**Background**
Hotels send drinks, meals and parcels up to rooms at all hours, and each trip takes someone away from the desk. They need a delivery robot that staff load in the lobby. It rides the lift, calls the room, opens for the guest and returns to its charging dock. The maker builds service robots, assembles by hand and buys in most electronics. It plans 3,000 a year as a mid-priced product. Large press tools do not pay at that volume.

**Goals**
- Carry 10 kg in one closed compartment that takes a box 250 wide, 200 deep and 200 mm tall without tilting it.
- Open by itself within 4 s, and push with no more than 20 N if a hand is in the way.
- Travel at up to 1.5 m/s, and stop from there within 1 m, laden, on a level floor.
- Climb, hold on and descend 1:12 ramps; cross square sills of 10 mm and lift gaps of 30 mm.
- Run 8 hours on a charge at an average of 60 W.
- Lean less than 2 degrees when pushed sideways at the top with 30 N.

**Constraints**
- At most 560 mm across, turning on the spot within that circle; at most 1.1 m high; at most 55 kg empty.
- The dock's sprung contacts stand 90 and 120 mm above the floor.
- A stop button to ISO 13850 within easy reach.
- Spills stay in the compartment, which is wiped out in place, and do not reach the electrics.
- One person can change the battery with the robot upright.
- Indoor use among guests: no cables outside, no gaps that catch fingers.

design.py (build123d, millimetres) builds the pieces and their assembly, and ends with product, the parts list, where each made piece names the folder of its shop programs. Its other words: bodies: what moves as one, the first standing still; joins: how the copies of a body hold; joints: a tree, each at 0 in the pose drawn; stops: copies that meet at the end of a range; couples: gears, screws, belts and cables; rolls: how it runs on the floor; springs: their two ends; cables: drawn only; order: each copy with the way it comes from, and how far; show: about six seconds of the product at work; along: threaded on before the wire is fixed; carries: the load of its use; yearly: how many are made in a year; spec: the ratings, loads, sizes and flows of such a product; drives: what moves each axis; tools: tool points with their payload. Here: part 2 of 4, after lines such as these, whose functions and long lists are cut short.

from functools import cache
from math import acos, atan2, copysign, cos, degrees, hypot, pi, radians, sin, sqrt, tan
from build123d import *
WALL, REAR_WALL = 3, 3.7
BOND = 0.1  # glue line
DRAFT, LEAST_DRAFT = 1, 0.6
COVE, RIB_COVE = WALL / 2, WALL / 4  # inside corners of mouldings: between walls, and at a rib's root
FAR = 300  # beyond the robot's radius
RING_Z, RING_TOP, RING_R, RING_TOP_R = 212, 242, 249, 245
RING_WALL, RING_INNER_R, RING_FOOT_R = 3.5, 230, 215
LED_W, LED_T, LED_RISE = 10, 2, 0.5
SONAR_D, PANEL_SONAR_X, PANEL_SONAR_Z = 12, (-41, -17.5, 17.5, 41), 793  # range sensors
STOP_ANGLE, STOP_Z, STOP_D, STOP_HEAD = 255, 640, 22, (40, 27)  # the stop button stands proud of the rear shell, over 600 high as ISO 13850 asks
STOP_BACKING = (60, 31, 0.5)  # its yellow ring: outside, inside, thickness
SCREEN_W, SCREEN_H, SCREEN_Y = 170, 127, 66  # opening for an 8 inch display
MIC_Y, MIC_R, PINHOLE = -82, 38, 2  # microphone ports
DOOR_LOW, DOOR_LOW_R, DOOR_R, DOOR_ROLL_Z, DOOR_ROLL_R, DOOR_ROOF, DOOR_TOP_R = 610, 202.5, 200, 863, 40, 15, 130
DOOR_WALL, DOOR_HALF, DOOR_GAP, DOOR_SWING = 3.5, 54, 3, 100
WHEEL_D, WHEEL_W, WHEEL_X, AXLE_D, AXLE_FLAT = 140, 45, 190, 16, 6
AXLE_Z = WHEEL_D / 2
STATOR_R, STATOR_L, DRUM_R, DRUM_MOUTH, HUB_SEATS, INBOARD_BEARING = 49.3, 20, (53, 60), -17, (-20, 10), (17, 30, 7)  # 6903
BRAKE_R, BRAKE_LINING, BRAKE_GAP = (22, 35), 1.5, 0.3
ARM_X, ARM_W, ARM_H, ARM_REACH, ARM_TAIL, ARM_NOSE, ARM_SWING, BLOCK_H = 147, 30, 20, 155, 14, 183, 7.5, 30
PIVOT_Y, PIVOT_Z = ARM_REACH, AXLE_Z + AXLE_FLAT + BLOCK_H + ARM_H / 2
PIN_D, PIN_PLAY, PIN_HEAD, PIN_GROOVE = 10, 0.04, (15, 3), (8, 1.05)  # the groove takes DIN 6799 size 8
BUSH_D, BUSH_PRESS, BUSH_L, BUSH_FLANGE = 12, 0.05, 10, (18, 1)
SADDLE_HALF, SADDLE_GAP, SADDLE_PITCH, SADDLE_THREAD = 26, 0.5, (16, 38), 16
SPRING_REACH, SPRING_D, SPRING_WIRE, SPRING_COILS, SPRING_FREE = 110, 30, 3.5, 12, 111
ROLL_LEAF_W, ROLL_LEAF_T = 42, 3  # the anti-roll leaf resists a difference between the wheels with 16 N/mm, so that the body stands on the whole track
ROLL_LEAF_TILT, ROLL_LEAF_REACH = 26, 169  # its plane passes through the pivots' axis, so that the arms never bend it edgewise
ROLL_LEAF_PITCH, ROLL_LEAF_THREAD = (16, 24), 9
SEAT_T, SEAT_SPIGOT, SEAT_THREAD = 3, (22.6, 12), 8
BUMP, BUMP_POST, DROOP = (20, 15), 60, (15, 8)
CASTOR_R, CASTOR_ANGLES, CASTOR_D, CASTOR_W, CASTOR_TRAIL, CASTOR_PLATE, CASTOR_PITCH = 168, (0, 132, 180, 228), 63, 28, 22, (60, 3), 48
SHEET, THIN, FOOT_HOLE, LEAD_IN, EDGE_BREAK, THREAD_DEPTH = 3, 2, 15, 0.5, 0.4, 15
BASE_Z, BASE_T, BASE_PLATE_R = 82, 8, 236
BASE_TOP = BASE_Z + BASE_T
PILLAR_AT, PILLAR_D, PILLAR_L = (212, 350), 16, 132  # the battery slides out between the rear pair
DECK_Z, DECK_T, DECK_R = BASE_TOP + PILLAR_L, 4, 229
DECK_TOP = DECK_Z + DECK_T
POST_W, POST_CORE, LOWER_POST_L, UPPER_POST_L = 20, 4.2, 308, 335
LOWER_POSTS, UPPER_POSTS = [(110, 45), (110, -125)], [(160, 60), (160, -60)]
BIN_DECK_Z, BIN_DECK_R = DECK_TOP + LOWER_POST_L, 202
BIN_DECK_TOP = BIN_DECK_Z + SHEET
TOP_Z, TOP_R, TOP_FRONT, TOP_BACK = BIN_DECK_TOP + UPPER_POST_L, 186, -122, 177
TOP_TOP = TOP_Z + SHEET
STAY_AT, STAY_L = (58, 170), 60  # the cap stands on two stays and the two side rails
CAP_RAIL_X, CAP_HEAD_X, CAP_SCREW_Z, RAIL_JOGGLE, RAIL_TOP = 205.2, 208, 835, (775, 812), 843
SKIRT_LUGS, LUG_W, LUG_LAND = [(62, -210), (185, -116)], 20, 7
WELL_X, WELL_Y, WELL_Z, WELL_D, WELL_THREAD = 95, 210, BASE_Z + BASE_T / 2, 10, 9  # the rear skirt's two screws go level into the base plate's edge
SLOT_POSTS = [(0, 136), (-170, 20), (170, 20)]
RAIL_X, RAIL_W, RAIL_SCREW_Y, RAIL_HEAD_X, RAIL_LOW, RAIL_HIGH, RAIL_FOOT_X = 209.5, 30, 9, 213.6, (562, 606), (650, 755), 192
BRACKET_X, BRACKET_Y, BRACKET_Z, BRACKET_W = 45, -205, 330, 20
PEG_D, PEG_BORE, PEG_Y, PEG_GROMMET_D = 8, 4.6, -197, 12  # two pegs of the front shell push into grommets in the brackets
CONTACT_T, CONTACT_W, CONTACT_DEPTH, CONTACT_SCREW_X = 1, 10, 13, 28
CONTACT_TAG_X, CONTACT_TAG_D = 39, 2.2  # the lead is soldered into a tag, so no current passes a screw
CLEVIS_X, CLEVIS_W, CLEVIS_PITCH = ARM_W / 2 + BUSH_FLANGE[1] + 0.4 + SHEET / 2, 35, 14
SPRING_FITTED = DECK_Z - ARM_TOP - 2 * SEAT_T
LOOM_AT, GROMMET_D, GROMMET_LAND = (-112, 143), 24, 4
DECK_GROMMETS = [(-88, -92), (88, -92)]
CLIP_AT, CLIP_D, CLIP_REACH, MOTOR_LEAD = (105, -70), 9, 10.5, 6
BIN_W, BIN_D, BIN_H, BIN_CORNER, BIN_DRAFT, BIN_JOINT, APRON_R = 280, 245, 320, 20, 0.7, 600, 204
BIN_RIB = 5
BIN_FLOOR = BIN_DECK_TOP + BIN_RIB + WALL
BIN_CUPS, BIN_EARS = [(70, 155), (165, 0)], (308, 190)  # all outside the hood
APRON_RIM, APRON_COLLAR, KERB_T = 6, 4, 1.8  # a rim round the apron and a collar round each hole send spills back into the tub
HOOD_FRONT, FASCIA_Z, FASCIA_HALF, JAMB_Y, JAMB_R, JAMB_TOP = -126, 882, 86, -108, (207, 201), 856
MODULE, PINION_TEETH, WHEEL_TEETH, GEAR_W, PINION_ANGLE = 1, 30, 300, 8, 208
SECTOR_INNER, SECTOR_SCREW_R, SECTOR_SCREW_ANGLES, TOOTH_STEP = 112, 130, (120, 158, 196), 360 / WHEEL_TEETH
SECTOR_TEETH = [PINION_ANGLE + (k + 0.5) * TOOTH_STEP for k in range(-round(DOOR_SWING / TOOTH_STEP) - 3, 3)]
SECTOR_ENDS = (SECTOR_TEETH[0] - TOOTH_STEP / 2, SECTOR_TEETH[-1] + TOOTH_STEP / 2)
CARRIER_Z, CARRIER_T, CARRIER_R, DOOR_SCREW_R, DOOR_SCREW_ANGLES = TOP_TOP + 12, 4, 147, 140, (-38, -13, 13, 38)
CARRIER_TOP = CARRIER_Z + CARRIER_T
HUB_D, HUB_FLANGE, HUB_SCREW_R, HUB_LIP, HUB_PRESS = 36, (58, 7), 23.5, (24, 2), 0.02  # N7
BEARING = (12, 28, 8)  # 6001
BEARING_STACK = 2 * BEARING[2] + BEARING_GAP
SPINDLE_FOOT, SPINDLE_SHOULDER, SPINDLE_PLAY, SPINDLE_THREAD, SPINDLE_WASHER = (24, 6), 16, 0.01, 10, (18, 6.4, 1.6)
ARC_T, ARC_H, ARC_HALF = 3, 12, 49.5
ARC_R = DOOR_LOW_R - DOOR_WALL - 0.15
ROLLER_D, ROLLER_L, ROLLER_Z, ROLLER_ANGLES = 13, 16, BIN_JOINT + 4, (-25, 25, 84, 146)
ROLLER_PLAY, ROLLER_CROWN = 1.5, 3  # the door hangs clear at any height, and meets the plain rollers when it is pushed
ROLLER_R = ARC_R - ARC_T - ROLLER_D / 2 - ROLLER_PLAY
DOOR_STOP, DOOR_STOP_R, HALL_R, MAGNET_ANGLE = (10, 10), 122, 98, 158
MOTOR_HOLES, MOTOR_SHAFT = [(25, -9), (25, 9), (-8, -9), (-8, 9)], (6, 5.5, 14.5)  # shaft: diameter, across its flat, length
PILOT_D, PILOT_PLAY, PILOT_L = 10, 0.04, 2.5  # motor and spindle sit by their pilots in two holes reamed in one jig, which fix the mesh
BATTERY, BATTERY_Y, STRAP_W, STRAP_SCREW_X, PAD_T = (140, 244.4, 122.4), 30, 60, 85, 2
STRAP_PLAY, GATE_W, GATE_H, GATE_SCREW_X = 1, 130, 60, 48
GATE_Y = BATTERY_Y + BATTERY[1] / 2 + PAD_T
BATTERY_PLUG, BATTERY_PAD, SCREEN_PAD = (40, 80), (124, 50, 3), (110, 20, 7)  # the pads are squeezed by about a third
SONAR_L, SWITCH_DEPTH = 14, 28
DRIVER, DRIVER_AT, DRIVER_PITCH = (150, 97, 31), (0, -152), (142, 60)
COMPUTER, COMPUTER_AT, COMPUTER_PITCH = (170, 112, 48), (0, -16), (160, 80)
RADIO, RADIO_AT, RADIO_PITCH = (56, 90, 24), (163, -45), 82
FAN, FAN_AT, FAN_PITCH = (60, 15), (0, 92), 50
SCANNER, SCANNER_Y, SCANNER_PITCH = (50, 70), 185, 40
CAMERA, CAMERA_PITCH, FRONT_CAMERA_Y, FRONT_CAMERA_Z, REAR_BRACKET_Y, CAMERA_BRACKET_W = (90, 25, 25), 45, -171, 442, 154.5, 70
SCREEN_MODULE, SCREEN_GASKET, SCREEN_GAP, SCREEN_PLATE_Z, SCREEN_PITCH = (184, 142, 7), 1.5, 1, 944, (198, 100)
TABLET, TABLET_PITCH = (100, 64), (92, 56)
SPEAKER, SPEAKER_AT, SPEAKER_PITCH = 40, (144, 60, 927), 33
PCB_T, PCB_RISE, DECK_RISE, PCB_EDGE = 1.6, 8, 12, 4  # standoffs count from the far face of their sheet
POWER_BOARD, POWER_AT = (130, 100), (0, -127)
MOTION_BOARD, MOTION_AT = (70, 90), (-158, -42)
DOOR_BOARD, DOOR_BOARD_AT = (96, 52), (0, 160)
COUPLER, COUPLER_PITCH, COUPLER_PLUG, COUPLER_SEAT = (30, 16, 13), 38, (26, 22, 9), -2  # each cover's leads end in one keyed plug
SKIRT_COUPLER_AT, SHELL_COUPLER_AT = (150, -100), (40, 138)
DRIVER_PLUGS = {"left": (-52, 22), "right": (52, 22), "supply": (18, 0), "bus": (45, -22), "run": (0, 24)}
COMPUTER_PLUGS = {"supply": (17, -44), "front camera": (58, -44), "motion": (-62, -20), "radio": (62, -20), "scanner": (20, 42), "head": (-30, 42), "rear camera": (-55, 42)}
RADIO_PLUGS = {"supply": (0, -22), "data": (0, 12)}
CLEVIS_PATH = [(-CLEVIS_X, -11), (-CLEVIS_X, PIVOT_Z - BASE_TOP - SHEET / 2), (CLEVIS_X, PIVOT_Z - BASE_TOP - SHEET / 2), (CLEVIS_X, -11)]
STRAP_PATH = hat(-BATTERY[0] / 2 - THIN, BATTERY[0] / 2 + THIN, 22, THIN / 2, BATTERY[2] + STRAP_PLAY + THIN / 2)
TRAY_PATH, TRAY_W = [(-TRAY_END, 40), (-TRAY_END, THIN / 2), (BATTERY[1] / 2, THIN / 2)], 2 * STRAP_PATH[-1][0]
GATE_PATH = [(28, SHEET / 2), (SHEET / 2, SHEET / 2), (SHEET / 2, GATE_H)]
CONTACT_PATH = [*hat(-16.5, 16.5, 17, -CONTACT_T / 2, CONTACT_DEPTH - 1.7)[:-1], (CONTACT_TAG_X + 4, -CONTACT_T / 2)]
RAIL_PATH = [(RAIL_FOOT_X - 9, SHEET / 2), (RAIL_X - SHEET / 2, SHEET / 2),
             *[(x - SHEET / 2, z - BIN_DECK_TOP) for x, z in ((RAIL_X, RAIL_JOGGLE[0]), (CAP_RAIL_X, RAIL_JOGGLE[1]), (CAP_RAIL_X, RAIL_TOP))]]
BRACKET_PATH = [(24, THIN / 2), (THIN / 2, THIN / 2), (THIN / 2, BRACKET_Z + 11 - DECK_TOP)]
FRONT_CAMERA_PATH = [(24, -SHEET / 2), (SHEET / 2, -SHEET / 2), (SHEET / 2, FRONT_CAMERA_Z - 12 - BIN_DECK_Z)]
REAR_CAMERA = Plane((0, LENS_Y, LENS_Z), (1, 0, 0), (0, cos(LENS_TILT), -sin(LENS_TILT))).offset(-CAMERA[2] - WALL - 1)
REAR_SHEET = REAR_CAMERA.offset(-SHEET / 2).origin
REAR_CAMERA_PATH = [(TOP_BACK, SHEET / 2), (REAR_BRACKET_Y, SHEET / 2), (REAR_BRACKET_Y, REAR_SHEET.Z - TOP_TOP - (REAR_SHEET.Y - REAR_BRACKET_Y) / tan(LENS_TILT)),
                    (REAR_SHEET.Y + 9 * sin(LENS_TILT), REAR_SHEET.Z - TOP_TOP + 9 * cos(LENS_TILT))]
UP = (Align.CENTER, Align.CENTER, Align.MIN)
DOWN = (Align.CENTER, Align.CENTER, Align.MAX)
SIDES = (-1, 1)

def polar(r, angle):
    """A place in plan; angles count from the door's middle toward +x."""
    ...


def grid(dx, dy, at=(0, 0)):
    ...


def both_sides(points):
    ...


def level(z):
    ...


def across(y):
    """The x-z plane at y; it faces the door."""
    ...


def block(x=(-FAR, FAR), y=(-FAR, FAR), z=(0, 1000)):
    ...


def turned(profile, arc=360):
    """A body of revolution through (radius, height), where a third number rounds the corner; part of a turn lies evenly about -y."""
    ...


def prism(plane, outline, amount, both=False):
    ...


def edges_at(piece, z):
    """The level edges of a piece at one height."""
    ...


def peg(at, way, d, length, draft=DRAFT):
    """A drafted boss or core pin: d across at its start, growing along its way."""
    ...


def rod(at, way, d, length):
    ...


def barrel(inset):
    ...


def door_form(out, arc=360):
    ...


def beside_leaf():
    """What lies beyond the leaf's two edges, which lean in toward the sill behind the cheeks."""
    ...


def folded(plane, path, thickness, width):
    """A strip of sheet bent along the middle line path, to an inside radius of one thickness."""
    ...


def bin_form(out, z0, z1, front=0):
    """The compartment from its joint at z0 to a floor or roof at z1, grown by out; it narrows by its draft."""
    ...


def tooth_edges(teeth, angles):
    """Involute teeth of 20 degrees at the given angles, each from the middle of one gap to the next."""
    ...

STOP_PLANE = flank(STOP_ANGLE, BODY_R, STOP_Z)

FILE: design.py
def make_door_leaf():
    places = [(*polar(DOOR_SCREW_R, a), CARRIER_TOP) for a in DOOR_SCREW_ANGLES]
    with BuildPart() as bosses:
        add([peg(at, (0, 0, 1), 7.5, 24) for at in places])
        add(door_form(-1), mode=Mode.INTERSECT)
    with BuildPart() as leaf:
        add(door_form(0, 2 * DOOR_HALF))
        add(door_form(-DOOR_WALL), mode=Mode.SUBTRACT)
        add(rod((0, 0, DOOR_LOW), (0, 0, 1), 2 * DOOR_TOP_R, 2 * FAR), mode=Mode.SUBTRACT)
        add(beside_leaf(), mode=Mode.SUBTRACT)
        add(bosses.part)
        add([peg(at, (0, 0, 1), 2.9, 16, -LEAST_DRAFT) for at in places], mode=Mode.SUBTRACT)
    return leaf.part


def bin_cups(out):
    depth = BIN_JOINT + APRON_COLLAR - BIN_FLOOR + BIN_RIB + out
    return [peg((x, y, BIN_FLOOR - BIN_RIB - out), (0, 0, 1), 14 + 2 * out, depth, 2 * DRAFT) for x, y in both_sides(BIN_CUPS)]


def apron_holes(grow):
    """Where the posts and the loom pass the apron."""
    with BuildSketch(level(BIN_JOINT - WALL / 2)) as holes:
        with Locations(*both_sides(UPPER_POSTS)):
            RectangleRounded(POST_W + 2 + 2 * grow, POST_W + 2 + 2 * grow, 2 + grow)
        with Locations(LOOM_AT):
            Circle(GROMMET_D / 2 - 2 + grow)
    return holes.sketch


def make_bin_tub():
    rollers, collars, holes = [polar(ROLLER_R, a) for a in ROLLER_ANGLES], apron_holes(KERB_T), apron_holes(0)
    with BuildPart() as tub:
        with Locations((0, 0, BIN_JOINT)):
            Cylinder(APRON_R, WALL, align=DOWN)
        add(bin_form(WALL, BIN_JOINT, BIN_FLOOR))
        add(bin_cups(WALL))
        fillet(edges_at(tub, BIN_JOINT - WALL).sort_by(SortBy.LENGTH)[:-1], COVE)
        add(turned([(APRON_R - KERB_T, BIN_JOINT), (APRON_R, BIN_JOINT), (APRON_R - 0.15, BIN_JOINT + APRON_RIM), (APRON_R - KERB_T + 0.15, BIN_JOINT + APRON_RIM)]))
        fillet(tub.edges().sort_by_distance((APRON_R - KERB_T, 0, BIN_JOINT))[0], RIB_COVE)
        extrude(collars, amount=APRON_COLLAR + WALL / 2, taper=DRAFT)
        extrude(holes, amount=APRON_COLLAR + WALL, taper=-DRAFT, mode=Mode.SUBTRACT)
        extrude(holes, amount=-WALL, mode=Mode.SUBTRACT)
        for x in (-80, 0, 80):  # ribs carry the floor on the deck
            add(prism(across(0), [(x - 0.9, BIN_DECK_TOP), (x + 0.9, BIN_DECK_TOP), (x + 1, BIN_FLOOR - 1), (x - 1, BIN_FLOOR - 1)], 100, both=True))
        fillet(edges_at(tub, BIN_FLOOR - WALL).filter_by(Axis.Y).filter_by_position(Axis.X, -100, 100), RIB_COVE)
        add(bin_form(0, BIN_JOINT, BIN_FLOOR), mode=Mode.SUBTRACT)
        add(bin_cups(0), mode=Mode.SUBTRACT)
        fillet(edges_at(tub, BIN_FLOOR - BIN_RIB), COVE)
        with Locations(*both_sides(BIN_CUPS)):
            Hole(4.5 / 2, BIN_JOINT)
        for x, y in rollers:
            add([peg((x, y, ROLLER_Z), (0, 0, -1), 12, 5), peg((x, y, ROLLER_Z - 11), (0, 0, 1), 12, 5)])
        with BuildSketch(level(BIN_JOINT)):
            with Locations(*rollers):
                Circle(6 / 2)  # M5 heat-set inserts
            with Locations(*grid(*BIN_EARS)):
                Circle(4 / 2)
        extrude(amount=10, both=True, mode=Mode.SUBTRACT)
    return tub.part


def before_jamb(back):
    """What lies in front of the hood's left jamb, moved back by so much; the jamb leans forward by its draft."""
    y, lean = JAMB_Y + back, (JAMB_TOP - BIN_JOINT) * tan(radians(BIN_DRAFT))
    return prism(Plane.YZ.offset(10 - BIN_W / 2), [(-FAR, BIN_JOINT), (y, BIN_JOINT), (y - lean, JAMB_TOP), (-FAR, JAMB_TOP)], -FAR)


def over_rim():
    """Room for the apron's rim."""
    r, top = APRON_R - KERB_T - 1, BIN_JOINT + APRON_RIM + 1
    return turned([(r, BIN_JOINT), (FAR, BIN_JOINT), (FAR, top), (r + 0.4, top)])


def make_bin_hood():
    roof = BIN_FLOOR + BIN_H
    with BuildPart() as jamb:  # closes the gap to the left cheek, behind the shut door's edge
        add(turned([(0, BIN_JOINT), (JAMB_R[0], BIN_JOINT), (JAMB_R[1], JAMB_TOP), (0, JAMB_TOP)]))
        add(before_jamb(WALL), mode=Mode.INTERSECT)
        add(over_rim(), mode=Mode.SUBTRACT)
    with BuildPart() as fascia:  # follows the inside of the leaf, and dips under the carrier
        add(prism(Plane.YZ, [(HOOD_FRONT + y, roof + z) for y, z in ((0, 1), (2.4, 1), (2, 40), (0.4, 40), (0, WALL))], BIN_W / 2 - 4, both=True))
        add(door_form(-DOOR_WALL - DOOR_GAP), mode=Mode.INTERSECT)
        add(prism(across(0), [(FASCIA_HALF, FASCIA_Z), (FASCIA_HALF + 1, FASCIA_Z + 30), (-FASCIA_HALF - 1, FASCIA_Z + 30), (-FASCIA_HALF, FASCIA_Z)], FAR), mode=Mode.SUBTRACT)
    with BuildPart() as hood:
        add(bin_form(WALL, BIN_JOINT, roof, 40))
        add([jamb.part, fascia.part])
        with BuildSketch(level(BIN_JOINT)):
            with Locations(*grid(BIN_EARS[0] - 8, BIN_EARS[1])):
                RectangleRounded(20, 14, 3)
        extrude(amount=WALL)
        add([peg((x, y, BIN_JOINT + 11), (0, 0, -1), 8, 9) for x, y in grid(*BIN_EARS)])
        add(bin_form(0, BIN_JOINT, roof, 40), mode=Mode.SUBTRACT)
        add(before_jamb(0), mode=Mode.SUBTRACT)
        add(block(y=(HOOD_FRONT, FAR)), mode=Mode.INTERSECT)
        for root in ((-BIN_W / 2 - WALL, JAMB_Y + WALL, (BIN_JOINT + JAMB_TOP) / 2), (0, HOOD_FRONT + WALL, roof + WALL)):  # of jamb and fascia
            fillet(hood.edges().sort_by_distance(root)[0], COVE)
        add([rod((x, y, BIN_JOINT), (0, 0, 1), 2.8, 11) for x, y in grid(*BIN_EARS)], mode=Mode.SUBTRACT)
        add(peg((0, 0, roof + WALL / 2), (0, 0, 1), 12, WALL, 45), mode=Mode.SUBTRACT)  # clears the spindle's screw
    return hood.part


# ---- Frame and running gear

def plate(outline, thickness, holes):
    """A flat plate with holes as (diameter, places); 3, 4, 5 and 6 are tapped."""
    with BuildPart() as flat:
        with BuildSketch():
            add(outline)
            for d, places in holes:
                with Locations(*places):
                    Circle(d / 2, mode=Mode.SUBTRACT)
        extrude(amount=thickness)
    return flat.part


def tapped(at, way, d, depth):
    """A blind tapped hole: the thread, and the tap drill three pitches deeper."""
    core, deep = (d - PITCH[d]) / 2, depth + 3 * PITCH[d]
    return Plane(at, z_dir=way) * turned([(0, 0), (d / 2, 0), (d / 2, depth), (core, depth), (core, deep), (0, deep + core * tan(radians(31)))])


def arm_meets(gap):
    """How far from the pivot the arm's face, at the end of its swing, meets a level face that lies gap above or below the pivot."""
    return (gap - ARM_H / 2 / cos(radians(ARM_SWING))) / tan(radians(ARM_SWING))


def board_holes(size, at=(0, 0)):
    return grid(size[0] - 2 * PCB_EDGE, size[1] - 2 * PCB_EDGE, at)


PITCH = {3: 0.5, 4: 0.7, 5: 0.8, 6: 1}  # ISO 261, coarse
CASTOR_SCREWS = [p for a in CASTOR_ANGLES for p in grid(CASTOR_PITCH, CASTOR_PITCH, polar(CASTOR_R, a))]
CLEVIS_SCREWS = both_sides([(ARM_X + k * CLEVIS_PITCH / 2, PIVOT_Y) for k in SIDES])
SADDLE_SCREWS = [p for side in SIDES for p in grid(*SADDLE_PITCH, (side * ARM_X, 0))]
ROLL_LEAF_SCREWS = [p for side in SIDES for p in grid(*ROLL_LEAF_PITCH, (side * ARM_X, 0))]
ROLL_LEAF = Plane(Pos(0, PIVOT_Y, PIVOT_Z) * Rot(X=ROLL_LEAF_TILT) * Pos(0, -ROLL_LEAF_REACH, -ROLL_LEAF_T / 2))  # its lower face
SADDLE_TOP, SADDLE_SEAT = AXLE_FLAT - SADDLE_GAP, Plane(Pos(Z=-AXLE_Z) * ROLL_LEAF.offset(ROLL_LEAF_T).location)
SADDLE_HOLES = ([((x, y, SADDLE_TOP), (0, 0, -1), SADDLE_THREAD) for x, y in grid(*SADDLE_PITCH)]
                + [(SADDLE_SEAT.from_local_coords(at), SADDLE_SEAT.z_dir, ROLL_LEAF_THREAD) for at in grid(*ROLL_LEAF_PITCH)])  # mouth, way in, depth of thread
STRAP_SCREWS = grid(2 * STRAP_SCREW_X, STRAP_W - 24)
SPRINGS = both_sides([(ARM_X, PIVOT_Y - SPRING_REACH)])
BUMPS = both_sides([(ARM_X, round(PIVOT_Y - arm_meets(DECK_Z - BUMP_POST - BUMP[1] - PIVOT_Z) + BUMP[0] / 2, 1))])
DROOPS = both_sides([(ARM_X, round(PIVOT_Y - arm_meets(PIVOT_Z - BASE_TOP - DROOP[1]) + DROOP[0] / 2, 1))])
LUGS = [(way * x, way * y) for way in (1, -1) for x, y in both_sides(SKIRT_LUGS)]
GATE_SCREWS = both_sides([(GATE_SCREW_X, GATE_Y + FOOT_HOLE)])
SKIRT_COUPLER_SCREWS = [(way * SKIRT_COUPLER_AT[0] + k * COUPLER_PITCH / 2, way * SKIRT_COUPLER_AT[1]) for way in SIDES for k in SIDES]
SHELL_COUPLER_SCREWS = [(SHELL_COUPLER_AT[0] + k * COUPLER_PITCH / 2, SHELL_COUPLER_AT[1]) for k in SIDES]
BRACKET_FEET = both_sides([(BRACKET_X, BRACKET_Y + FOOT_HOLE)])
SCANNER_SCREWS = both_sides([(SCANNER_PITCH / 2, SCANNER_Y)])
UNIT_SCREWS = grid(*COMPUTER_PITCH, COMPUTER_AT) + [(RADIO_AT[0], RADIO_AT[1] + k * RADIO_PITCH / 2) for k in SIDES]
RAIL_FEET = grid(2 * RAIL_FOOT_X, 2 * RAIL_SCREW_Y)
FRONT_CAMERA_FEET = both_sides([(CAMERA_PITCH / 2, FRONT_CAMERA_Y + FOOT_HOLE)])
REAR_CAMERA_FEET = both_sides([(CAMERA_PITCH / 2, REAR_BRACKET_Y + FOOT_HOLE)])
PINION_AT = polar(MODULE * (PINION_TEETH + WHEEL_TEETH) / 2, PINION_ANGLE)
PINION_BORE, PINION_FLAT = MOTOR_SHAFT[0] + 0.04, MOTOR_SHAFT[1] - MOTOR_SHAFT[0] / 2 + 0.02
MOTOR_SCREWS = [(PINION_AT[0] + x, PINION_AT[1] + y) for x, y in MOTOR_HOLES]
STOP_LEAD = degrees(DOOR_STOP[0] / 2 / DOOR_STOP_R)
DOOR_STOPS = [polar(DOOR_STOP_R, SECTOR_ENDS[0] - STOP_LEAD), polar(DOOR_STOP_R, SECTOR_ENDS[1] + DOOR_SWING + STOP_LEAD)]
HALL_ANGLES, HALL_TAIL = (MAGNET_ANGLE, MAGNET_ANGLE + DOOR_SWING), 12
HALL_SCREWS = [polar(HALL_R - HALL_TAIL, a) for a in HALL_ANGLES]
HUB_SCREWS = [polar(HUB_SCREW_R, a) for a in range(45, 360, 90)]
LEAF_SCREWS = [polar(DOOR_SCREW_R, a) for a in DOOR_SCREW_ANGLES]
SECTOR_SCREWS = [polar(SECTOR_SCREW_R, a) for a in SECTOR_SCREW_ANGLES]
DRUM_SCREWS = [polar(sum(DRUM_R) / 2, a) for a in range(0, 360, 60)]
CLEVIS_OUT = CLEVIS_X + SHEET / 2
PIN_GROOVE_Z = 2 * CLEVIS_OUT + 0.6
PIN_L = PIN_GROOVE_Z + 4
SPINDLE_STEP = CARRIER_TOP - TOP_TOP
WASHER_Z = CARRIER_TOP + BEARING_STACK
SPINDLE_L = WASHER_Z - TOP_TOP - 0.5  # short, so that the washer clamps the inner rings
HUB_L = BEARING_STACK + HUB_LIP[1]
CLIP_SCREWS = both_sides([(CLIP_AT[0] + CLIP_REACH, CLIP_AT[1])])
TRAY_SCREWS = [(x, y + BATTERY_Y) for x, y in STRAP_SCREWS]


def make_base_plate():
    with BuildSketch() as outline:
        Circle(BASE_PLATE_R)
        wheel, arm = WHEEL_X - WHEEL_W / 2 - 3, ARM_X - ARM_W / 2 - 4
        well = [(FAR, -80), (FAR, 76), (wheel, 76), (wheel - 5, 70), (arm, 70), (arm, 11), (98, 11), (98, -13), (arm, -13), (arm, -38), (wheel, -38), (wheel, -80)]  # wheel, arm and motor lead
        Polygon(*well, align=None, mode=Mode.SUBTRACT)
        Polygon(*[(-x, y) for x, y in well[::-1]], align=None, mode=Mode.SUBTRACT)
        with Locations((0, -BASE_PLATE_R), (0, BASE_PLATE_R)):
            Rectangle(2 * CONTACT_TAG_X + 14, 50, mode=Mode.SUBTRACT)  # charging strips
        with Locations(*[(x, y + copysign(LUG_LAND + 20, y)) for x, y in LUGS]):
            Rectangle(LUG_W + 3, 40, mode=Mode.SUBTRACT)  # roots of the skirt's lugs
        with Locations(*both_sides([(WELL_X, WELL_Y + 20)])):
            Rectangle(WELL_D + 20, 40, mode=Mode.SUBTRACT)  # seats of the rear skirt's wells
        fillet(outline.vertices(), 1)
    with BuildPart() as base:
        add(plate(outline.sketch, BASE_T, [(6, CASTOR_SCREWS + CLEVIS_SCREWS), (6.6, grid(*PILLAR_AT)), (5, TRAY_SCREWS + GATE_SCREWS + both_sides(SKIRT_LUGS)),
                                           (4, DROOPS + CLIP_SCREWS + grid(*DRIVER_PITCH, DRIVER_AT))]))
        add([tapped((side * WELL_X, WELL_Y, WELL_Z - BASE_Z), (0, -1, 0), 4, WELL_THREAD) for side in SIDES], mode=Mode.SUBTRACT)
    return base.part


def make_chassis_deck():
    with BuildSketch() as outline:
        Circle(DECK_R)
    return plate(outline.sketch, DECK_T, [(6.6, grid(*PILLAR_AT)), (5.5, both_sides(LOWER_POSTS)), (3.4, SCANNER_SCREWS), (GROMMET_D, DECK_GROMMETS), (FAN[0] - 4, [FAN_AT]),
                                         (4.2, board_holes(POWER_BOARD, POWER_AT) + board_holes(MOTION_BOARD, MOTION_AT)),
                                         (6, BUMPS), (4, SLOT_POSTS + BRACKET_FEET + grid(FAN_PITCH, FAN_PITCH, FAN_AT)), (3, UNIT_SCREWS + SPRINGS + SKIRT_COUPLER_SCREWS)])


def make_bin_deck():
    with BuildSketch() as outline:
        Circle(BIN_DECK_R)
    return plate(outline.sketch, SHEET, [(5.5, both_sides(LOWER_POSTS + UPPER_POSTS)), (5.4, both_sides(BIN_CUPS)), (4.2, board_holes(DOOR_BOARD, DOOR_BOARD_AT)),
                                         (3.4, RAIL_FEET + FRONT_CAMERA_FEET), (GROMMET_D, [LOOM_AT])])


def make_top_plate():
    with BuildSketch() as outline:
        Circle(TOP_R)
        with Locations((0, TOP_FRONT)):
            Rectangle(2 * FAR, TOP_BACK - TOP_FRONT, align=(Align.CENTER, Align.MIN), mode=Mode.INTERSECT)
        with Locations(LOOM_AT):
            Circle(GROMMET_D / 2 + GROMMET_LAND)  # an ear round the loom's grommet
        fillet(outline.vertices().filter_by(lambda v: abs(v.Y) > 1), 3)
    return plate(outline.sketch, SHEET, [(PILOT_D, [(0, 0), PINION_AT]), (5.5, both_sides(UPPER_POSTS)), (3.4, MOTOR_SCREWS + REAR_CAMERA_FEET),
                                         (4.5, both_sides([STAY_AT])), (GROMMET_D, [LOOM_AT]), (3, HALL_SCREWS + DOOR_STOPS + SHELL_COUPLER_SCREWS)])


def make_screen_plate():
    with BuildSketch() as outline:
        RectangleRounded(SCREEN_PITCH[0] + 12, SCREEN_PITCH[1] + 12, 6)
        with Locations(*both_sides([(74, 0)])):
            SlotOverall(70, 24, rotation=90, mode=Mode.SUBTRACT)  # the display's ribbon
    return plate(outline.sketch, THIN, [(3.4, grid(*SCREEN_PITCH)), (4.2, grid(*TABLET_PITCH))])


def make_door_carrier():
    """A whole disc: stiff, a lid over the sector and its stops, and with no spoke to shear a finger."""
    with BuildSketch() as outline:
        Circle(CARRIER_R)
    return plate(outline.sketch, CARRIER_T, [(HUB_LIP[0], [(0, 0)]), (4.5, HUB_SCREWS), (3.9, LEAF_SCREWS), (3.2, SECTOR_SCREWS)])


def bracket(plane, path, thickness, width, holes):
    """A bent strip with holes as (diameter, way, places)."""
    with BuildPart() as strip:
        add(folded(plane, path, thickness, width))
        for d, way, places in holes:
            with Locations(*[Plane(at, z_dir=way) for at in places]):
                Hole(d / 2, thickness + 1)
    return strip.part


def make_clevis():
    return bracket(Plane.XZ, CLEVIS_PATH, SHEET, CLEVIS_W, [(PIN_D, (1, 0, 0), both_sides([(CLEVIS_X, 0, 0)])), (6.6, (0, 0, 1), [(k * CLEVIS_PITCH / 2, 0, CLEVIS_PATH[1][1]) for k in SIDES])])


def make_battery_gate():
    return bracket(Plane.YZ, GATE_PATH, SHEET, GATE_W, [(5.5, (0, 0, 1), both_sides([(GATE_SCREW_X, FOOT_HOLE, 0)]))])


def make_battery_tray():
    return bracket(Plane.YZ, TRAY_PATH, THIN, TRAY_W, [(5.5, (0, 0, 1), [(x, y, 0) for x, y in STRAP_SCREWS])])


def make_battery_strap():
    return bracket(Plane.XZ, STRAP_PATH, THIN, STRAP_W, [(5.5, (0, 0, 1), [(x, y, 0) for x, y in STRAP_SCREWS])])


def make_side_rail():
    return bracket(Plane.XZ, RAIL_PATH, SHEET, RAIL_W, [(3, (0, 0, 1), [(RAIL_FOOT_X, k * RAIL_SCREW_Y, 0) for k in SIDES]),
                                                        (3, (1, 0, 0), [(RAIL_X, k * RAIL_SCREW_Y, z - BIN_DECK_TOP) for k in SIDES for z in RAIL_LOW + RAIL_HIGH]),
                                                        (3, (1, 0, 0), [(CAP_RAIL_X, k * RAIL_SCREW_Y, CAP_SCREW_Z - BIN_DECK_TOP) for k in SIDES])])


def make_shell_bracket():
    return bracket(Plane.YZ, BRACKET_PATH, THIN, BRACKET_W, [(4.5, (0, 0, 1), [(0, FOOT_HOLE, 0)]), (PEG_GROMMET_D, (0, 1, 0), [(0, 0, BRACKET_Z - DECK_TOP)])])


def make_front_camera_bracket():
    return bracket(Plane.YZ, FRONT_CAMERA_PATH, SHEET, CAMERA_BRACKET_W, [(3, (0, 0, 1), both_sides([(CAMERA_PITCH / 2, FOOT_HOLE, 0)])),
                                                                          (3.4, (0, 1, 0), both_sides([(CAMERA_PITCH / 2, 0, FRONT_CAMERA_Z - BIN_DECK_Z)]))])


def make_rear_camera_bracket():
    return bracket(Plane.YZ, REAR_CAMERA_PATH, SHEET, CAMERA_BRACKET_W, [(3, (0, 0, 1), [(x, y, 0) for x, y in REAR_CAMERA_FEET]),
                                                                         (3.4, REAR_CAMERA.z_dir, both_sides([(CAMERA_PITCH / 2, REAR_SHEET.Y, REAR_SHEET.Z - TOP_TOP)]))])


def make_charging_strip():
    return bracket(Plane.XZ, CONTACT_PATH, CONTACT_T, CONTACT_W, [(3.4, (0, 0, 1), both_sides([(CONTACT_SCREW_X, 0, 0)])), (CONTACT_TAG_D, (0, 0, 1), [(CONTACT_TAG_X, 0, 0)])])


def post_section():
    """A 20 x 20 T-slot profile's outline."""
    quarter = [(10, -10), (10, -3), (8.2, -3), (8.2, -5.5), (6.6, -5.5), (3.9, -2.8), (3.9, 2.8), (6.6, 5.5), (8.2, 5.5), (8.2, 3), (10, 3)]
    return [(x * c - y * s, x * s + y * c) for c, s in ((1, 0), (0, 1), (-1, 0), (0, -1)) for x, y in quarter]

def post(length):
    with BuildPart() as profile:
        with BuildSketch():
            Polygon(*post_section(), align=None)
            Circle(POST_CORE / 2, mode=Mode.SUBTRACT)
        extrude(amount=length)
        with Locations((0, 0, 0), (0, 0, length)):
            Hole(5 / 2, THREAD_DEPTH)
    return profile.part


def make_lower_post():
    return post(LOWER_POST_L)


def make_upper_post():
    return post(UPPER_POST_L)


def make_chassis_pillar():
    with BuildPart() as pillar:
        Cylinder(PILLAR_D / 2, PILLAR_L, align=UP)
        add([tapped((0, 0, 0), (0, 0, 1), 6, THREAD_DEPTH), tapped((0, 0, PILLAR_L), (0, 0, -1), 6, THREAD_DEPTH)], mode=Mode.SUBTRACT)
    return pillar.part


def make_suspension_arm():
    """Along x from its pivot; the same piece serves both sides."""
    with BuildPart() as arm:
        with Locations((-ARM_TAIL, 0, 0)):
            Box(ARM_TAIL + ARM_NOSE, ARM_W, ARM_H, align=(Align.MIN, Align.CENTER, Align.CENTER))
        with Locations(Plane.XZ):
            Hole(BUSH_D / 2)  # H7, for the bushes
        chamfer(arm.edges().filter_by(GeomType.CIRCLE), LEAD_IN)
        with Locations(*grid(*SADDLE_PITCH[::-1], (ARM_REACH, 0))):
            Hole(6.6 / 2)
        add(tapped((SPRING_REACH, 0, ARM_H / 2), (0, 0, -1), 3, SEAT_THREAD), mode=Mode.SUBTRACT)
    return arm.part


def make_axle_saddle():
    """About the axle's middle; its sloping underside is the seat of the anti-roll leaf."""
    underside = [(y, SADDLE_SEAT.origin.Z + (y - SADDLE_SEAT.origin.Y) * tan(radians(ROLL_LEAF_TILT))) for y in (-SADDLE_HALF, SADDLE_HALF)]
    with BuildPart() as saddle:
        with BuildSketch(Plane.YZ) as section:
            Polygon(*underside, (SADDLE_HALF, SADDLE_TOP), (-SADDLE_HALF, SADDLE_TOP), align=None)
            chamfer(section.vertices(), 1)
            Circle(AXLE_D / 2, mode=Mode.SUBTRACT)
            Rectangle(AXLE_D, AXLE_D, align=(Align.CENTER, Align.MIN), mode=Mode.SUBTRACT)
        extrude(amount=ARM_W / 2, both=True)
        add([tapped(at, way, 6, depth) for at, way, depth in SADDLE_HOLES], mode=Mode.SUBTRACT)
    return saddle.part


def make_axle_block():
    """Between the arm and the axle's flat."""
    with BuildPart() as spacer:
        Box(ARM_W, 2 * SADDLE_HALF, BLOCK_H, align=UP)
        with Locations(*grid(*SADDLE_PITCH)):
            Hole(6.6 / 2)
    return spacer.part


def make_anti_roll_leaf(chamfered=True):
    with BuildSketch() as outline:
        RectangleRounded(2 * ARM_X + ARM_W, ROLL_LEAF_W, 3)
    with BuildPart() as leaf:
        add(plate(outline.sketch, ROLL_LEAF_T, [(6.6, ROLL_LEAF_SCREWS)]))
        if chamfered:
            chamfer([edge for face in leaf.faces().filter_by(Plane.XY) for edge in face.outer_wire().edges()], EDGE_BREAK)
    return leaf.part


def make_pivot_pin():
    r, groove = (PIN_D - PIN_PLAY) / 2, PIN_GROOVE[0] / 2
    return turned([(0, -PIN_HEAD[1]), (PIN_HEAD[0] / 2, -PIN_HEAD[1]), (PIN_HEAD[0] / 2, 0), (r, 0), (r, PIN_GROOVE_Z), (groove, PIN_GROOVE_Z), (groove, PIN_GROOVE_Z + PIN_GROOVE[1]),
                   (r, PIN_GROOVE_Z + PIN_GROOVE[1]), (r, PIN_L - LEAD_IN), (r - LEAD_IN, PIN_L), (0, PIN_L)])


def tube(outer, inner, length):
    with BuildPart() as sleeve:
        Cylinder(outer / 2, length, align=UP)
        Hole(inner / 2)
    return sleeve.part


def make_suspension_spring():
    return tube(SPRING_D, SPRING_D - 2 * SPRING_WIRE, SPRING_FITTED)


def make_spring_seat():
    r, high = SEAT_SPIGOT[0] / 2, SEAT_SPIGOT[1]
    return turned([(3.4 / 2, 0), (SPRING_D / 2, 0), (SPRING_D / 2, SEAT_T), (r, SEAT_T), (r - 0.7, high), (r - 2.4, high), (r - 2.7, SEAT_T), (3.4 / 2, SEAT_T)])


def make_door_spindle():
    foot, shoulder, seat = SPINDLE_FOOT[0] / 2, SPINDLE_SHOULDER / 2, (BEARING[0] - SPINDLE_PLAY) / 2  # seat of two 6001 bearings
    pilot = (PILOT_D - PILOT_PLAY) / 2
    with BuildPart() as spindle:
        add(turned([(0, -PILOT_L), (pilot - LEAD_IN, -PILOT_L), (pilot, LEAD_IN - PILOT_L), (pilot, 0), (foot, 0), (foot, SPINDLE_FOOT[1]), (shoulder, SPINDLE_FOOT[1]),
                    (shoulder, SPINDLE_STEP), (seat, SPINDLE_STEP), (seat, SPINDLE_L - LEAD_IN), (seat - LEAD_IN, SPINDLE_L), (0, SPINDLE_L)]))
        add([tapped((0, 0, -PILOT_L), (0, 0, 1), 6, SPINDLE_THREAD), tapped((0, 0, SPINDLE_L), (0, 0, -1), 6, SPINDLE_THREAD)], mode=Mode.SUBTRACT)
    return spindle.part


def make_door_hub():
    bore, lip, flange = (BEARING[1] - HUB_PRESS) / 2, HUB_LIP[0] / 2, HUB_FLANGE[0] / 2  # two 6001 bearings and their spacer lie between the lip and the carrier
    with BuildPart() as hub:
        add(turned([(bore + LEAD_IN, 0), (flange, 0), (flange, HUB_FLANGE[1]), (HUB_D / 2, HUB_FLANGE[1]), (HUB_D / 2, HUB_L - LEAD_IN), (HUB_D / 2 - LEAD_IN, HUB_L),
                    (lip, HUB_L), (lip, BEARING_STACK), (bore, BEARING_STACK), (bore, LEAD_IN)]))
        with Locations(*HUB_SCREWS):
            Hole(4 / 2)
    return hub.part


def make_door_pinion():
    with BuildPart() as pinion:
        with BuildSketch():
            with BuildLine():
                add(tooth_edges(PINION_TEETH, [k * 360 / PINION_TEETH for k in range(PINION_TEETH)]))
            make_face()
        extrude(amount=GEAR_W, dir=(0, 0, 1))
        with BuildSketch():  # the flat of the motor's shaft drives it
            Circle(PINION_BORE / 2)
            with Locations((PINION_FLAT + MOTOR_SHAFT[0] / 2, 0)):
                Rectangle(MOTOR_SHAFT[0], MOTOR_SHAFT[0], mode=Mode.SUBTRACT)
        extrude(amount=GEAR_W, mode=Mode.SUBTRACT)
    return pinion.part


def make_door_sector():
    first, last = SECTOR_ENDS
    root, web = MODULE * (WHEEL_TEETH / 2 - 1.25), GEAR_W - 2.5
    with BuildPart() as sector:
        with BuildSketch():
            with BuildLine():
                add(tooth_edges(WHEEL_TEETH, SECTOR_TEETH))
                back = ThreePointArc(*[polar(SECTOR_INNER, a) for a in (last, MAGNET_ANGLE, first)])
                Line(polar(root, last), back @ 0)
                Line(back @ 1, polar(root, first))
            make_face()
        extrude(amount=GEAR_W, dir=(0, 0, 1))
        add(turned([(SECTOR_INNER + 2.4, 0), (root - 2.2, 0), (root - 2.4, web), (SECTOR_INNER + 2.6, web)], last - first - 2.4).rotate(Axis.Z, (first + last) / 2), mode=Mode.SUBTRACT)
        add([peg((x, y, 0), (0, 0, 1), 7, GEAR_W - 1) for x, y in SECTOR_SCREWS])
        with Locations(*SECTOR_SCREWS):
            Hole(2.3 / 2)
    return sector.part


def make_door_arc():
    return turned([(ARC_R - ARC_T, 0), (ARC_R, 0), (ARC_R, ARC_H), (ARC_R - ARC_T, ARC_H)], 2 * ARC_HALF)


def make_door_roller():
    r = ROLLER_D / 2
    return turned([(3.1, 0), (r - 0.1, 0), (r, ROLLER_CROWN), (r - 0.12, ROLLER_L - 1.3), (r - 1, ROLLER_L - 0.3), (3.25, ROLLER_L - 0.3)])


def slab(width, depth, height, corner=2):
    with BuildPart() as body:
        with BuildSketch():
            RectangleRounded(width, depth, corner)
        extrude(amount=height)
    return body.part


def make_battery_pad():
    return slab(*BATTERY_PAD)


def make_screen_pad():
    return slab(*SCREEN_PAD)


def make_screen_gasket():
    with BuildPart() as gasket:
        add(slab(*SCREEN_MODULE[:2], SCREEN_GASKET))
        add(slab(SCREEN_W - 2, SCREEN_H - 2, SCREEN_GASKET), mode=Mode.SUBTRACT)
    return gasket.part


def bare_board(size):
    with BuildSketch() as outline:
        Rectangle(*size)
    return plate(outline.sketch, PCB_T, [(3.2, board_holes(size))])


def make_power_board():
    return bare_board(POWER_BOARD)


def make_motion_board():
    return bare_board(MOTION_BOARD)


def make_door_board():
    return bare_board(DOOR_BOARD)


# ---- The bought hub motor, along z from the wheel's middle, outboard up

def make_hub_axle():
    end = ARM_X - ARM_W / 2 - WHEEL_X
    with BuildPart() as axle:
        add(turned([(4, end), (AXLE_D / 2, end), (AXLE_D / 2, -24), (8.5, -24), (8.5, HUB_SEATS[0] + 7), (10, HUB_SEATS[0] + 7), (10, HUB_SEATS[1] - 2), (8, HUB_SEATS[1] - 2), (8, HUB_SEATS[1]),
                    (6, HUB_SEATS[1]), (6, HUB_SEATS[1] + 8), (0, HUB_SEATS[1] + 8), (0, -6), (4, -6)]))
        add(block(x=(AXLE_FLAT, AXLE_D), z=(end, -25)), mode=Mode.SUBTRACT)
        add(rod((0, 0, -10), (-1, 0, 0), 7, AXLE_D), mode=Mode.SUBTRACT)  # the lead's way to the windings
    return axle.part


@cache
def make_hub_stator():
    with BuildPart() as stator:
        with BuildSketch():
            Circle(STATOR_R)
            with PolarLocations(0, 24):
                Polygon((36, -2.2), (47, -3.7), (47.5, -1), (52, -1), (52, 1), (47.5, 1), (47, 3.7), (36, 2.2), align=None, mode=Mode.SUBTRACT)
            Circle(30, mode=Mode.SUBTRACT)
        extrude(amount=STATOR_L / 2, both=True)
        add(turned([(10, -2), (30, -2), (30, 4), (10, 4)]))
    return stator.part


def make_hub_windings():
    with BuildPart() as coils:
        with BuildSketch(*[Plane(polar(37.5, a), (0, 0, 1), polar(1, a)) for a in (7.5 + 15 * k for k in range(24))]):
            RectangleRounded(STATOR_L + 8, 9.4, 3)
            Rectangle(STATOR_L, 5.2, mode=Mode.SUBTRACT)
        extrude(amount=8.5)
        add(turned([(39, -STATOR_L / 2 - 5), (42, -STATOR_L / 2 - 5), (42, -STATOR_L / 2 - 3), (39, -STATOR_L / 2 - 3)]))  # star point and links
    return coils.part


def make_hub_encoder():
    with BuildPart() as board:
        add(turned([(22, -STATOR_L / 2 - PCB_T), (35, -STATOR_L / 2 - PCB_T), (35, -STATOR_L / 2), (22, -STATOR_L / 2)]))
        with Locations((0, 0, -STATOR_L / 2 - PCB_T)), PolarLocations(27, 3):
            Box(6, 6, 1.5, align=DOWN)
    return board.part


def make_hub_brake():
    """Coil, springs and armature in one, drawn lifted: without current they press the lining on the drum"""
    (inner, outer), face = BRAKE_R, HUB_SEATS[1] + 8 - BRAKE_LINING - BRAKE_GAP
    return turned([(10, 4), (29.5, 4), (29.5, 10.4), (outer, 10.4), (outer, face), (inner, face), (inner, 9.4), (10, 9.4)])


def make_hub_lining():
    (inner, outer), floor = BRAKE_R, HUB_SEATS[1] + 8
    return turned([(inner, floor - BRAKE_LINING), (outer, floor - BRAKE_LINING), (outer, floor), (inner, floor)])


def make_hub_magnets():
    with BuildPart() as ring:
        add(turned([(STATOR_R + 0.7, -STATOR_L / 2), (DRUM_R[0], -STATOR_L / 2), (DRUM_R[0], STATOR_L / 2), (STATOR_R + 0.7, STATOR_L / 2)]))
        with PolarLocations(STATOR_R, 20):
            Box(6, 1.2, STATOR_L, mode=Mode.SUBTRACT)
    return ring.part


def make_hub_drum():
    face, seat = WHEEL_W / 2, HUB_SEATS[1]
    with BuildPart() as drum:
        add(turned([(DRUM_R[0], DRUM_MOUTH), (DRUM_R[1], DRUM_MOUTH), (DRUM_R[1], face - 1), (DRUM_R[0], face), (0, face), (0, seat + 9), (12, seat + 9), (12, seat + 8), (14, seat + 8), (14, seat),
                    (19, seat), (21, seat + 8), (DRUM_R[0], seat + 8)]))
        add([rod((x, y, DRUM_MOUTH), (0, 0, 1), 3, 8) for x, y in DRUM_SCREWS], mode=Mode.SUBTRACT)
    return drum.part


def make_hub_cover():
    with BuildPart() as cover:
        add(turned([(15, DRUM_MOUTH - 3), (DRUM_R[1], DRUM_MOUTH - 3), (DRUM_R[1], DRUM_MOUTH), (21, DRUM_MOUTH), (20, HUB_SEATS[0] + 7), (15, HUB_SEATS[0] + 7)]))
        with Locations(*DRUM_SCREWS):
            Hole(3.4 / 2)
    return cover.part


def make_hub_tyre():
    with BuildPart() as tyre:
        Cylinder(WHEEL_D / 2, WHEEL_W)
        fillet(tyre.edges().filter_by(GeomType.CIRCLE), 8)
        Hole(DRUM_R[1])
        for z in (-8, 6):
            add(turned([(WHEEL_D / 2 - 2, z), (WHEEL_D, z), (WHEEL_D, z + 2), (WHEEL_D / 2 - 2, z + 2)]), mode=Mode.SUBTRACT)
    return tyre.part


def make_inner_ring(bore, outside, width):
    return tube(bore + 0.32 * (outside - bore), bore, width)


def make_outer_ring(bore, outside, width):
    """With its balls and seals."""
    inner, seal = (bore + 0.32 * (outside - bore)) / 2 + 0.05, (bore + 0.7 * (outside - bore)) / 2
    return turned([(inner, 0.3), (seal, 0.3), (seal, 0), (outside / 2, 0), (outside / 2, width), (seal, width), (seal, width - 0.3), (inner, width - 0.3)])


# ---- Other bought units

def make_castor_plate():
    side, thick = CASTOR_PLATE
    with BuildPart() as top:
        with Locations((0, 0, -thick)):
            add(slab(side, side, thick, 5))
        with Locations(*grid(CASTOR_PITCH, CASTOR_PITCH)):
            Hole(6.4 / 2)
        add(turned([(0, -thick), (15, -thick), (18, -5.8), (4, -5.8), (4, -12.2), (6, -12.2), (4, -14), (0, -14)]))  # upper race and king pin
    return top.part


def make_castor_fork():
    axle, inside = (-CASTOR_TRAIL, CASTOR_D / 2 - BASE_Z), CASTOR_W + 4
    with BuildPart() as fork:
        with BuildSketch(Plane.YZ):
            Polygon((18, -10), (-18, -10), (axle[0] - 8, axle[1]), (axle[0] + 6, axle[1] - 5), (18, -18), align=None)
            with Locations(axle):
                Circle(8.2)
        extrude(amount=inside / 2 + THIN, both=True)
        add(block(x=(-inside / 2, inside / 2), z=(-BASE_Z, -12)), mode=Mode.SUBTRACT)
        add(turned([(0, -10), (17.5, -10), (16.5, -6), (0, -6)]))  # lower race
        Hole(4.1, 13)
        add(rod((-inside / 2, *axle), (1, 0, 0), 8, inside))
    return fork.part


def make_castor_wheel():
    with BuildPart() as wheel:
        Cylinder(CASTOR_D / 2, CASTOR_W)
        fillet(wheel.edges().filter_by(GeomType.CIRCLE), 4)
        with Locations((0, 0, -CASTOR_W / 2), (0, 0, CASTOR_W / 2)):
            Cylinder(CASTOR_D / 2 - 9, 12, mode=Mode.SUBTRACT)
        Cylinder(9, CASTOR_W + 3.6)
        Hole(4.1)
    return wheel.part


def cased(size, ears, d, holes, plugs):
    """A unit in a ribbed case on a mounting flange, with keyed sockets on top."""
    width, depth = size[0] - 2 * ears[0], size[1] - 2 * ears[1]
    with BuildPart() as unit:
        add([slab(*size[:2], SHEET, 3), slab(width, depth, size[2] - 4, 3)])
        with Locations((0, 0, size[2] - 4)), GridLocations(10, 0, int(width // 10) - 1, 1):
            Box(4, depth, 6, mode=Mode.SUBTRACT)
        with Locations(*holes):
            Hole(d / 2)
        with Locations(*[(x, y, size[2]) for x, y in plugs.values()]):
            Box(17, 13, 8, align=DOWN)
            Box(13, 9, 3, align=DOWN, mode=Mode.SUBTRACT)
    return unit.part


def make_servo_driver():
    return cased(DRIVER, (11, 0), 4.5, grid(*DRIVER_PITCH), DRIVER_PLUGS)


def make_computer():
    return cased(COMPUTER, (12, 0), 3.4, grid(*COMPUTER_PITCH), COMPUTER_PLUGS)


def make_radio():
    return cased(RADIO, (0, 10), 3.4, [(0, k * RADIO_PITCH / 2) for k in SIDES], RADIO_PLUGS)


def make_battery():
    with BuildPart() as pack:
        add(slab(*BATTERY, 6))
        fillet(pack.faces().sort_by(Axis.Z)[0].edges() + pack.faces().sort_by(Axis.Z)[-1].edges(), 3)
        with Locations(*both_sides([(BATTERY_PLUG[0], BATTERY[1] / 2, BATTERY_PLUG[1])])):
            Box(24, 8, 14)  # power and CAN sockets
    return pack.part


def make_fan():
    side, high = FAN
    with BuildPart() as fan:
        add(slab(side, side, high, 4))
        Hole(side / 2 - 1.5)
        with Locations(*grid(FAN_PITCH, FAN_PITCH)):
            Hole(4.3 / 2)
        Cylinder(14, high - 1, align=UP)
        with PolarLocations(21, 3):
            Box(17, 3, 2.4, align=UP)
        with Locations((0, 0, 8.5)), PolarLocations(19.5, 7):
            Box(15, 12, 1, rotation=(40, 0, 0))
    return fan.part


def make_scanner():
    side, high = SCANNER
    with BuildPart() as scanner:
        add(slab(side, side, high / 2, 5))
        add(turned([(0, high / 2), (23, high / 2), (21, high - 9), (22, high - 9), (22, high - 2), (20, high), (0, high)]))
        with Locations(*both_sides([(SCANNER_PITCH / 2, 0)])):
            Hole(3 / 2, 7)
    return scanner.part


def make_depth_camera():
    """Its back on z = 0, looking up."""
    with BuildPart() as camera:
        add(slab(*CAMERA, 10))
        with Locations(*both_sides([(CAMERA_PITCH / 2, 0)])):
            Hole(3 / 2, 7)
        with Locations(*[(x, 0, CAMERA[2]) for x in (-32, -17, 12, 32)]):
            Hole(4, 1)
    return camera.part


def make_sonar():
    return turned([(0, -0.4), (SONAR_D / 2 - 1, -0.4), (SONAR_D / 2 - 1, 0), (SONAR_D / 2, -0.5), (SONAR_D / 2, -9), (SONAR_D / 2 + 1.5, -9), (SONAR_D / 2 + 1.5, -SONAR_L), (0, -SONAR_L)])


def make_led_strip():
    wall = lambda z: RING_INNER_R + BOND + 0.5 * z / (RING_TOP - RING_WALL - DECK_TOP)
    low, high = LED_RISE, LED_RISE + LED_W
    return turned([(wall(low), low), (wall(low) + LED_T, low), (wall(high) + LED_T, high), (wall(high), high)], 174)


def make_display():
    return slab(*SCREEN_MODULE)


def make_screen_computer():
    with BuildPart() as board:
        add(slab(*TABLET, PCB_T, 3))
        Box(TABLET[0] - 18, TABLET[1], 9, align=DOWN)  # shield and sockets
        with Locations(*grid(*TABLET_PITCH)):
            Hole(3.2 / 2)
    return board.part


def make_microphone_array():
    return turned([(0, -5), (14, -5), (14, -3), (MIC_R + 3, -3), (MIC_R + 3, 0), (0, 0)])


def make_speaker():
    with BuildPart() as speaker:
        with Locations((0, 0, -1.5)):
            add(slab(SPEAKER, SPEAKER, 1.5, 3))
        add(turned([(0, -14), (12, -14), (12, -7), (18, -1.5), (0, -1.5)]))
        add(turned([(0, -4), (5, -5), (17, 0), (0, 0)]), mode=Mode.SUBTRACT)
        with Locations(*grid(SPEAKER_PITCH, SPEAKER_PITCH)):
            Hole(3.2 / 2)
    return speaker.part


def make_door_motor():
    """Mounting face on z = 0, the motor toward +x."""
    with BuildPart() as motor:
        with Locations((8.5, 0, -25)):
            add(slab(46, 32, 25, 3))
        add(rod((31.5, 0, -12.7), (1, 0, 0), 24.4, 31))
        Cylinder((PILOT_D - PILOT_PLAY) / 2, PILOT_L, align=UP)
        Hole(MOTOR_SHAFT[0] / 2 + 0.05)
        with Locations(*MOTOR_HOLES):
            Hole(3 / 2, 6)
    return motor.part


def make_door_motor_shaft():
    d, flat, out = MOTOR_SHAFT
    with BuildPart() as shaft:
        add(rod((0, 0, -25), (0, 0, 1), d, 25 + out))
        chamfer(shaft.edges().filter_by(GeomType.CIRCLE), 0.4)
        add(block(x=(flat - d / 2, d), z=(CARRIER_Z - GEAR_W - TOP_Z, out)), mode=Mode.SUBTRACT)
        add(rod((0, 0, out), (0, 0, -1), 3, 8), mode=Mode.SUBTRACT)
    return shaft.part


def make_hall_switch():
    with BuildPart() as switch:
        add(slab(12, 12, 7))
        with Locations((0, HALL_TAIL / 2 + 2)):
            add(slab(12, HALL_TAIL + 6, 5))
        with Locations((0, HALL_TAIL)):
            Hole(3.2 / 2)
    return switch.part


def make_disc(d, high):
    with BuildPart() as disc:
        Cylinder(d / 2, high, align=UP)
    return disc.part


def make_buffer(d, high, stud):
    return turned([(0, -6), (stud / 2, -6), (stud / 2, 0), (d / 2, 0), (d / 2, high), (0, high)])


def make_grommet(sheet, hole=GROMMET_D):
    r = hole / 2
    return turned([(r - 2, -3), (r - 0.5, -3), (r + 0.7, 0), (r, 0), (r, sheet), (r + 3, sheet), (r + 3, sheet + 2), (r - 2, sheet + 2)])


def make_lead_clip():
    with BuildPart() as clip:
        with BuildSketch(Plane.XZ):
            Rectangle(CLIP_REACH + 5, THIN, align=(Align.MIN, Align.MIN))
            with Locations((0, CLIP_D / 2)):
                RectangleRounded(CLIP_D, CLIP_D, 4)
                Circle(MOTOR_LEAD / 2, mode=Mode.SUBTRACT)
        extrude(amount=5, both=True)
        with Locations((CLIP_REACH, 0)):
            Hole(4.3 / 2)
    return clip.part


def make_cover_socket():
    """Its flange on z = 0, its mouth toward +y."""
    with BuildPart() as socket:
        add([slab(*COUPLER, 1), slab(COUPLER_PITCH + 8, 10, THIN)])
        with Locations(*both_sides([(COUPLER_PITCH / 2, 0)])):
            Hole(3.4 / 2)
        with Locations((0, COUPLER_SEAT, COUPLER[2] / 2)):
            Box(COUPLER_PLUG[0] + 0.2, COUPLER_PLUG[1], COUPLER_PLUG[2] + 0.2, align=(Align.CENTER, Align.MIN, Align.CENTER), mode=Mode.SUBTRACT)
    return socket.part


def make_cover_plug():
    """In its socket's coordinates; without its key and latch"""
    with BuildPart() as plug:
        with Locations((0, COUPLER_SEAT, COUPLER[2] / 2)):
            Box(*COUPLER_PLUG, align=(Align.CENTER, Align.MIN, Align.CENTER))
        chamfer(plug.faces().sort_by(Axis.Y)[0].edges(), LEAD_IN)
    return plug.part


def make_panel_unit(d, well):
    """A threaded barrel with a bezel: a push button, or a socket with a deep well."""
    return turned([(0, -SWITCH_DEPTH), (d / 2 - 1, -SWITCH_DEPTH), (d / 2 - 1, -14), (d / 2, -14), (d / 2, 0), (d / 2 + 1.5, 0), (d / 2, 1.5), (d / 2 - 2.5, 1.5), (d / 2 - 2.5, 1.5 - well), (0, 1.5 - well)])


def make_stop_button():
    r, head, top = STOP_D / 2, STOP_HEAD[0] / 2, STOP_HEAD[1]
    with BuildPart() as button:
        add(turned([(0, -SWITCH_DEPTH), (r - 1, -SWITCH_DEPTH), (r - 1, -14), (r, -14), (r, 0), (r + 3.7, 0), (r + 3.7, 8), (9, 8), (9, 15), (head, 15), (head, top), (0, top)]))
        fillet(button.faces().sort_by(Axis.Z)[-1].edges(), 6)
    return button.part


def make_stop_backing():
    """A ring on the rear shell, round the stop button's bezel."""
    outside, inside, thick = STOP_BACKING
    with BuildPart() as ring:
        with BuildSketch(STOP_PLANE.offset(-5)):
            Circle(outside / 2)
            Circle(inside / 2, mode=Mode.SUBTRACT)
        extrude(amount=10)
        add(barrel(-BOND - thick), mode=Mode.INTERSECT)
        add(barrel(-BOND), mode=Mode.SUBTRACT)
    return ring.part


def make_nut(d, flats, high):
    with BuildPart() as nut:
        with BuildSketch():
            RegularPolygon(flats / 2, 6, major_radius=False)
        extrude(amount=high)
        Hole(d / 2)
    return nut.part


def make_hex_standoff(length, d=4, flats=7):
    with BuildPart() as standoff:
        with BuildSketch():
            RegularPolygon(flats / 2, 6, major_radius=False)
        extrude(amount=length)
        Cylinder(d / 2, 6, align=DOWN)
        with Locations((0, 0, length)):
            Hole(d / 2, 9)
    return standoff.part


def make_arm_bush():
    outer, flange, thick = (BUSH_D + BUSH_PRESS) / 2, BUSH_FLANGE[0] / 2, BUSH_FLANGE[1]
    return turned([(PIN_D / 2, thick - BUSH_L), (outer, thick - BUSH_L), (outer, 0), (flange, 0), (flange, thick), (PIN_D / 2, thick)])


def make_board_standoff(length):
    return tube(4.2, 3, length)


def make_insert(d):
    return turned([(d / 2, -8), (d / 2 + 0.5, -8), (d / 2 + 0.5, 0), (d / 2, 0)])


def make_clinch_nut(d, body):
    return turned([(d / 2, -0.9), (d / 2 + 0.7, -0.9), (d / 2 + 0.7, 0), (body / 2, 0), (body / 2, 2), (d / 2, 2)])


def make_washer(outer, inner, length):
    return tube(outer, inner, length)


def make_e_clip():
    with BuildPart() as clip:
        add(tube(16, PIN_GROOVE[0], 1))
        add(prism(Plane.XY, [(0, -3), (9, -5), (9, 5), (0, 3)], 1), mode=Mode.SUBTRACT)
    return clip.part


def make_screw(kind, d, length):
    """Standard screws, simply: the bearing face on z = 0, the shank downward."""
    r = d / 2
    tip = [(0, -length), (0.1 * d, -length), (r, 0.8 * d - length)] if kind == "TAPPING" else [(0, -length), (0.38 * d, -length), (r, 0.12 * d - length)]
    head = {"ISO7380": [(r, 0), (min(0.95 * d, 5.25), 0), (min(0.95 * d, 5.25), 0.1 * d), (0.7 * d, 0.38 * d), (0.42 * d, 0.55 * d)],
            "ISO7045": [(r, 0), (0.94 * d, 0), (0.94 * d, 0.36 * d), (0.55 * d, 0.8 * d)], "TAPPING": [(r, 0), (0.95 * d, 0), (0.95 * d, 0.48 * d), (0.62 * d, 0.83 * d)],
            "ISO4762": [(r, 0), (r + 2, 0), (r + 2, d)], "ISO10642": [(r, -0.62 * d), (1.12 * d, 0)]}[kind]
    top = head[-1][1]
    with BuildPart() as screw:
        add(turned(tip + head + [(0, top)]))
        with BuildSketch(level(top)):
            if kind in ("ISO7045", "TAPPING"):
                Rectangle(0.9 * d, 0.22 * d)
                Rectangle(0.22 * d, 0.9 * d)
            else:
                RegularPolygon((5 if kind == "ISO4762" else {3: 2, 4: 2.5, 5: 3, 6: 4}[d]) / 2, 6, major_radius=False)
        extrude(amount=-0.4 * d, mode=Mode.SUBTRACT)
    return screw.part


def make_shoulder_screw():
    with BuildPart() as screw:
        add(turned([(0, -9.5), (2.5, -9.5), (2.5, 0), (3, 0), (3, ROLLER_L), (5, ROLLER_L), (5, ROLLER_L + 4.5), (0, ROLLER_L + 4.5)]))
        with BuildSketch(level(ROLLER_L + 4.5)):
            RegularPolygon(1.5, 6, major_radius=False)
        extrude(amount=-2.5, mode=Mode.SUBTRACT)
    return screw.part


# ---- Places

def spots(points, z, way=1):
    """Upright places at one height; way -1 turns them over."""
    return [Location((x, y, z), (0 if way > 0 else 180, 0, 0)) for x, y in points]
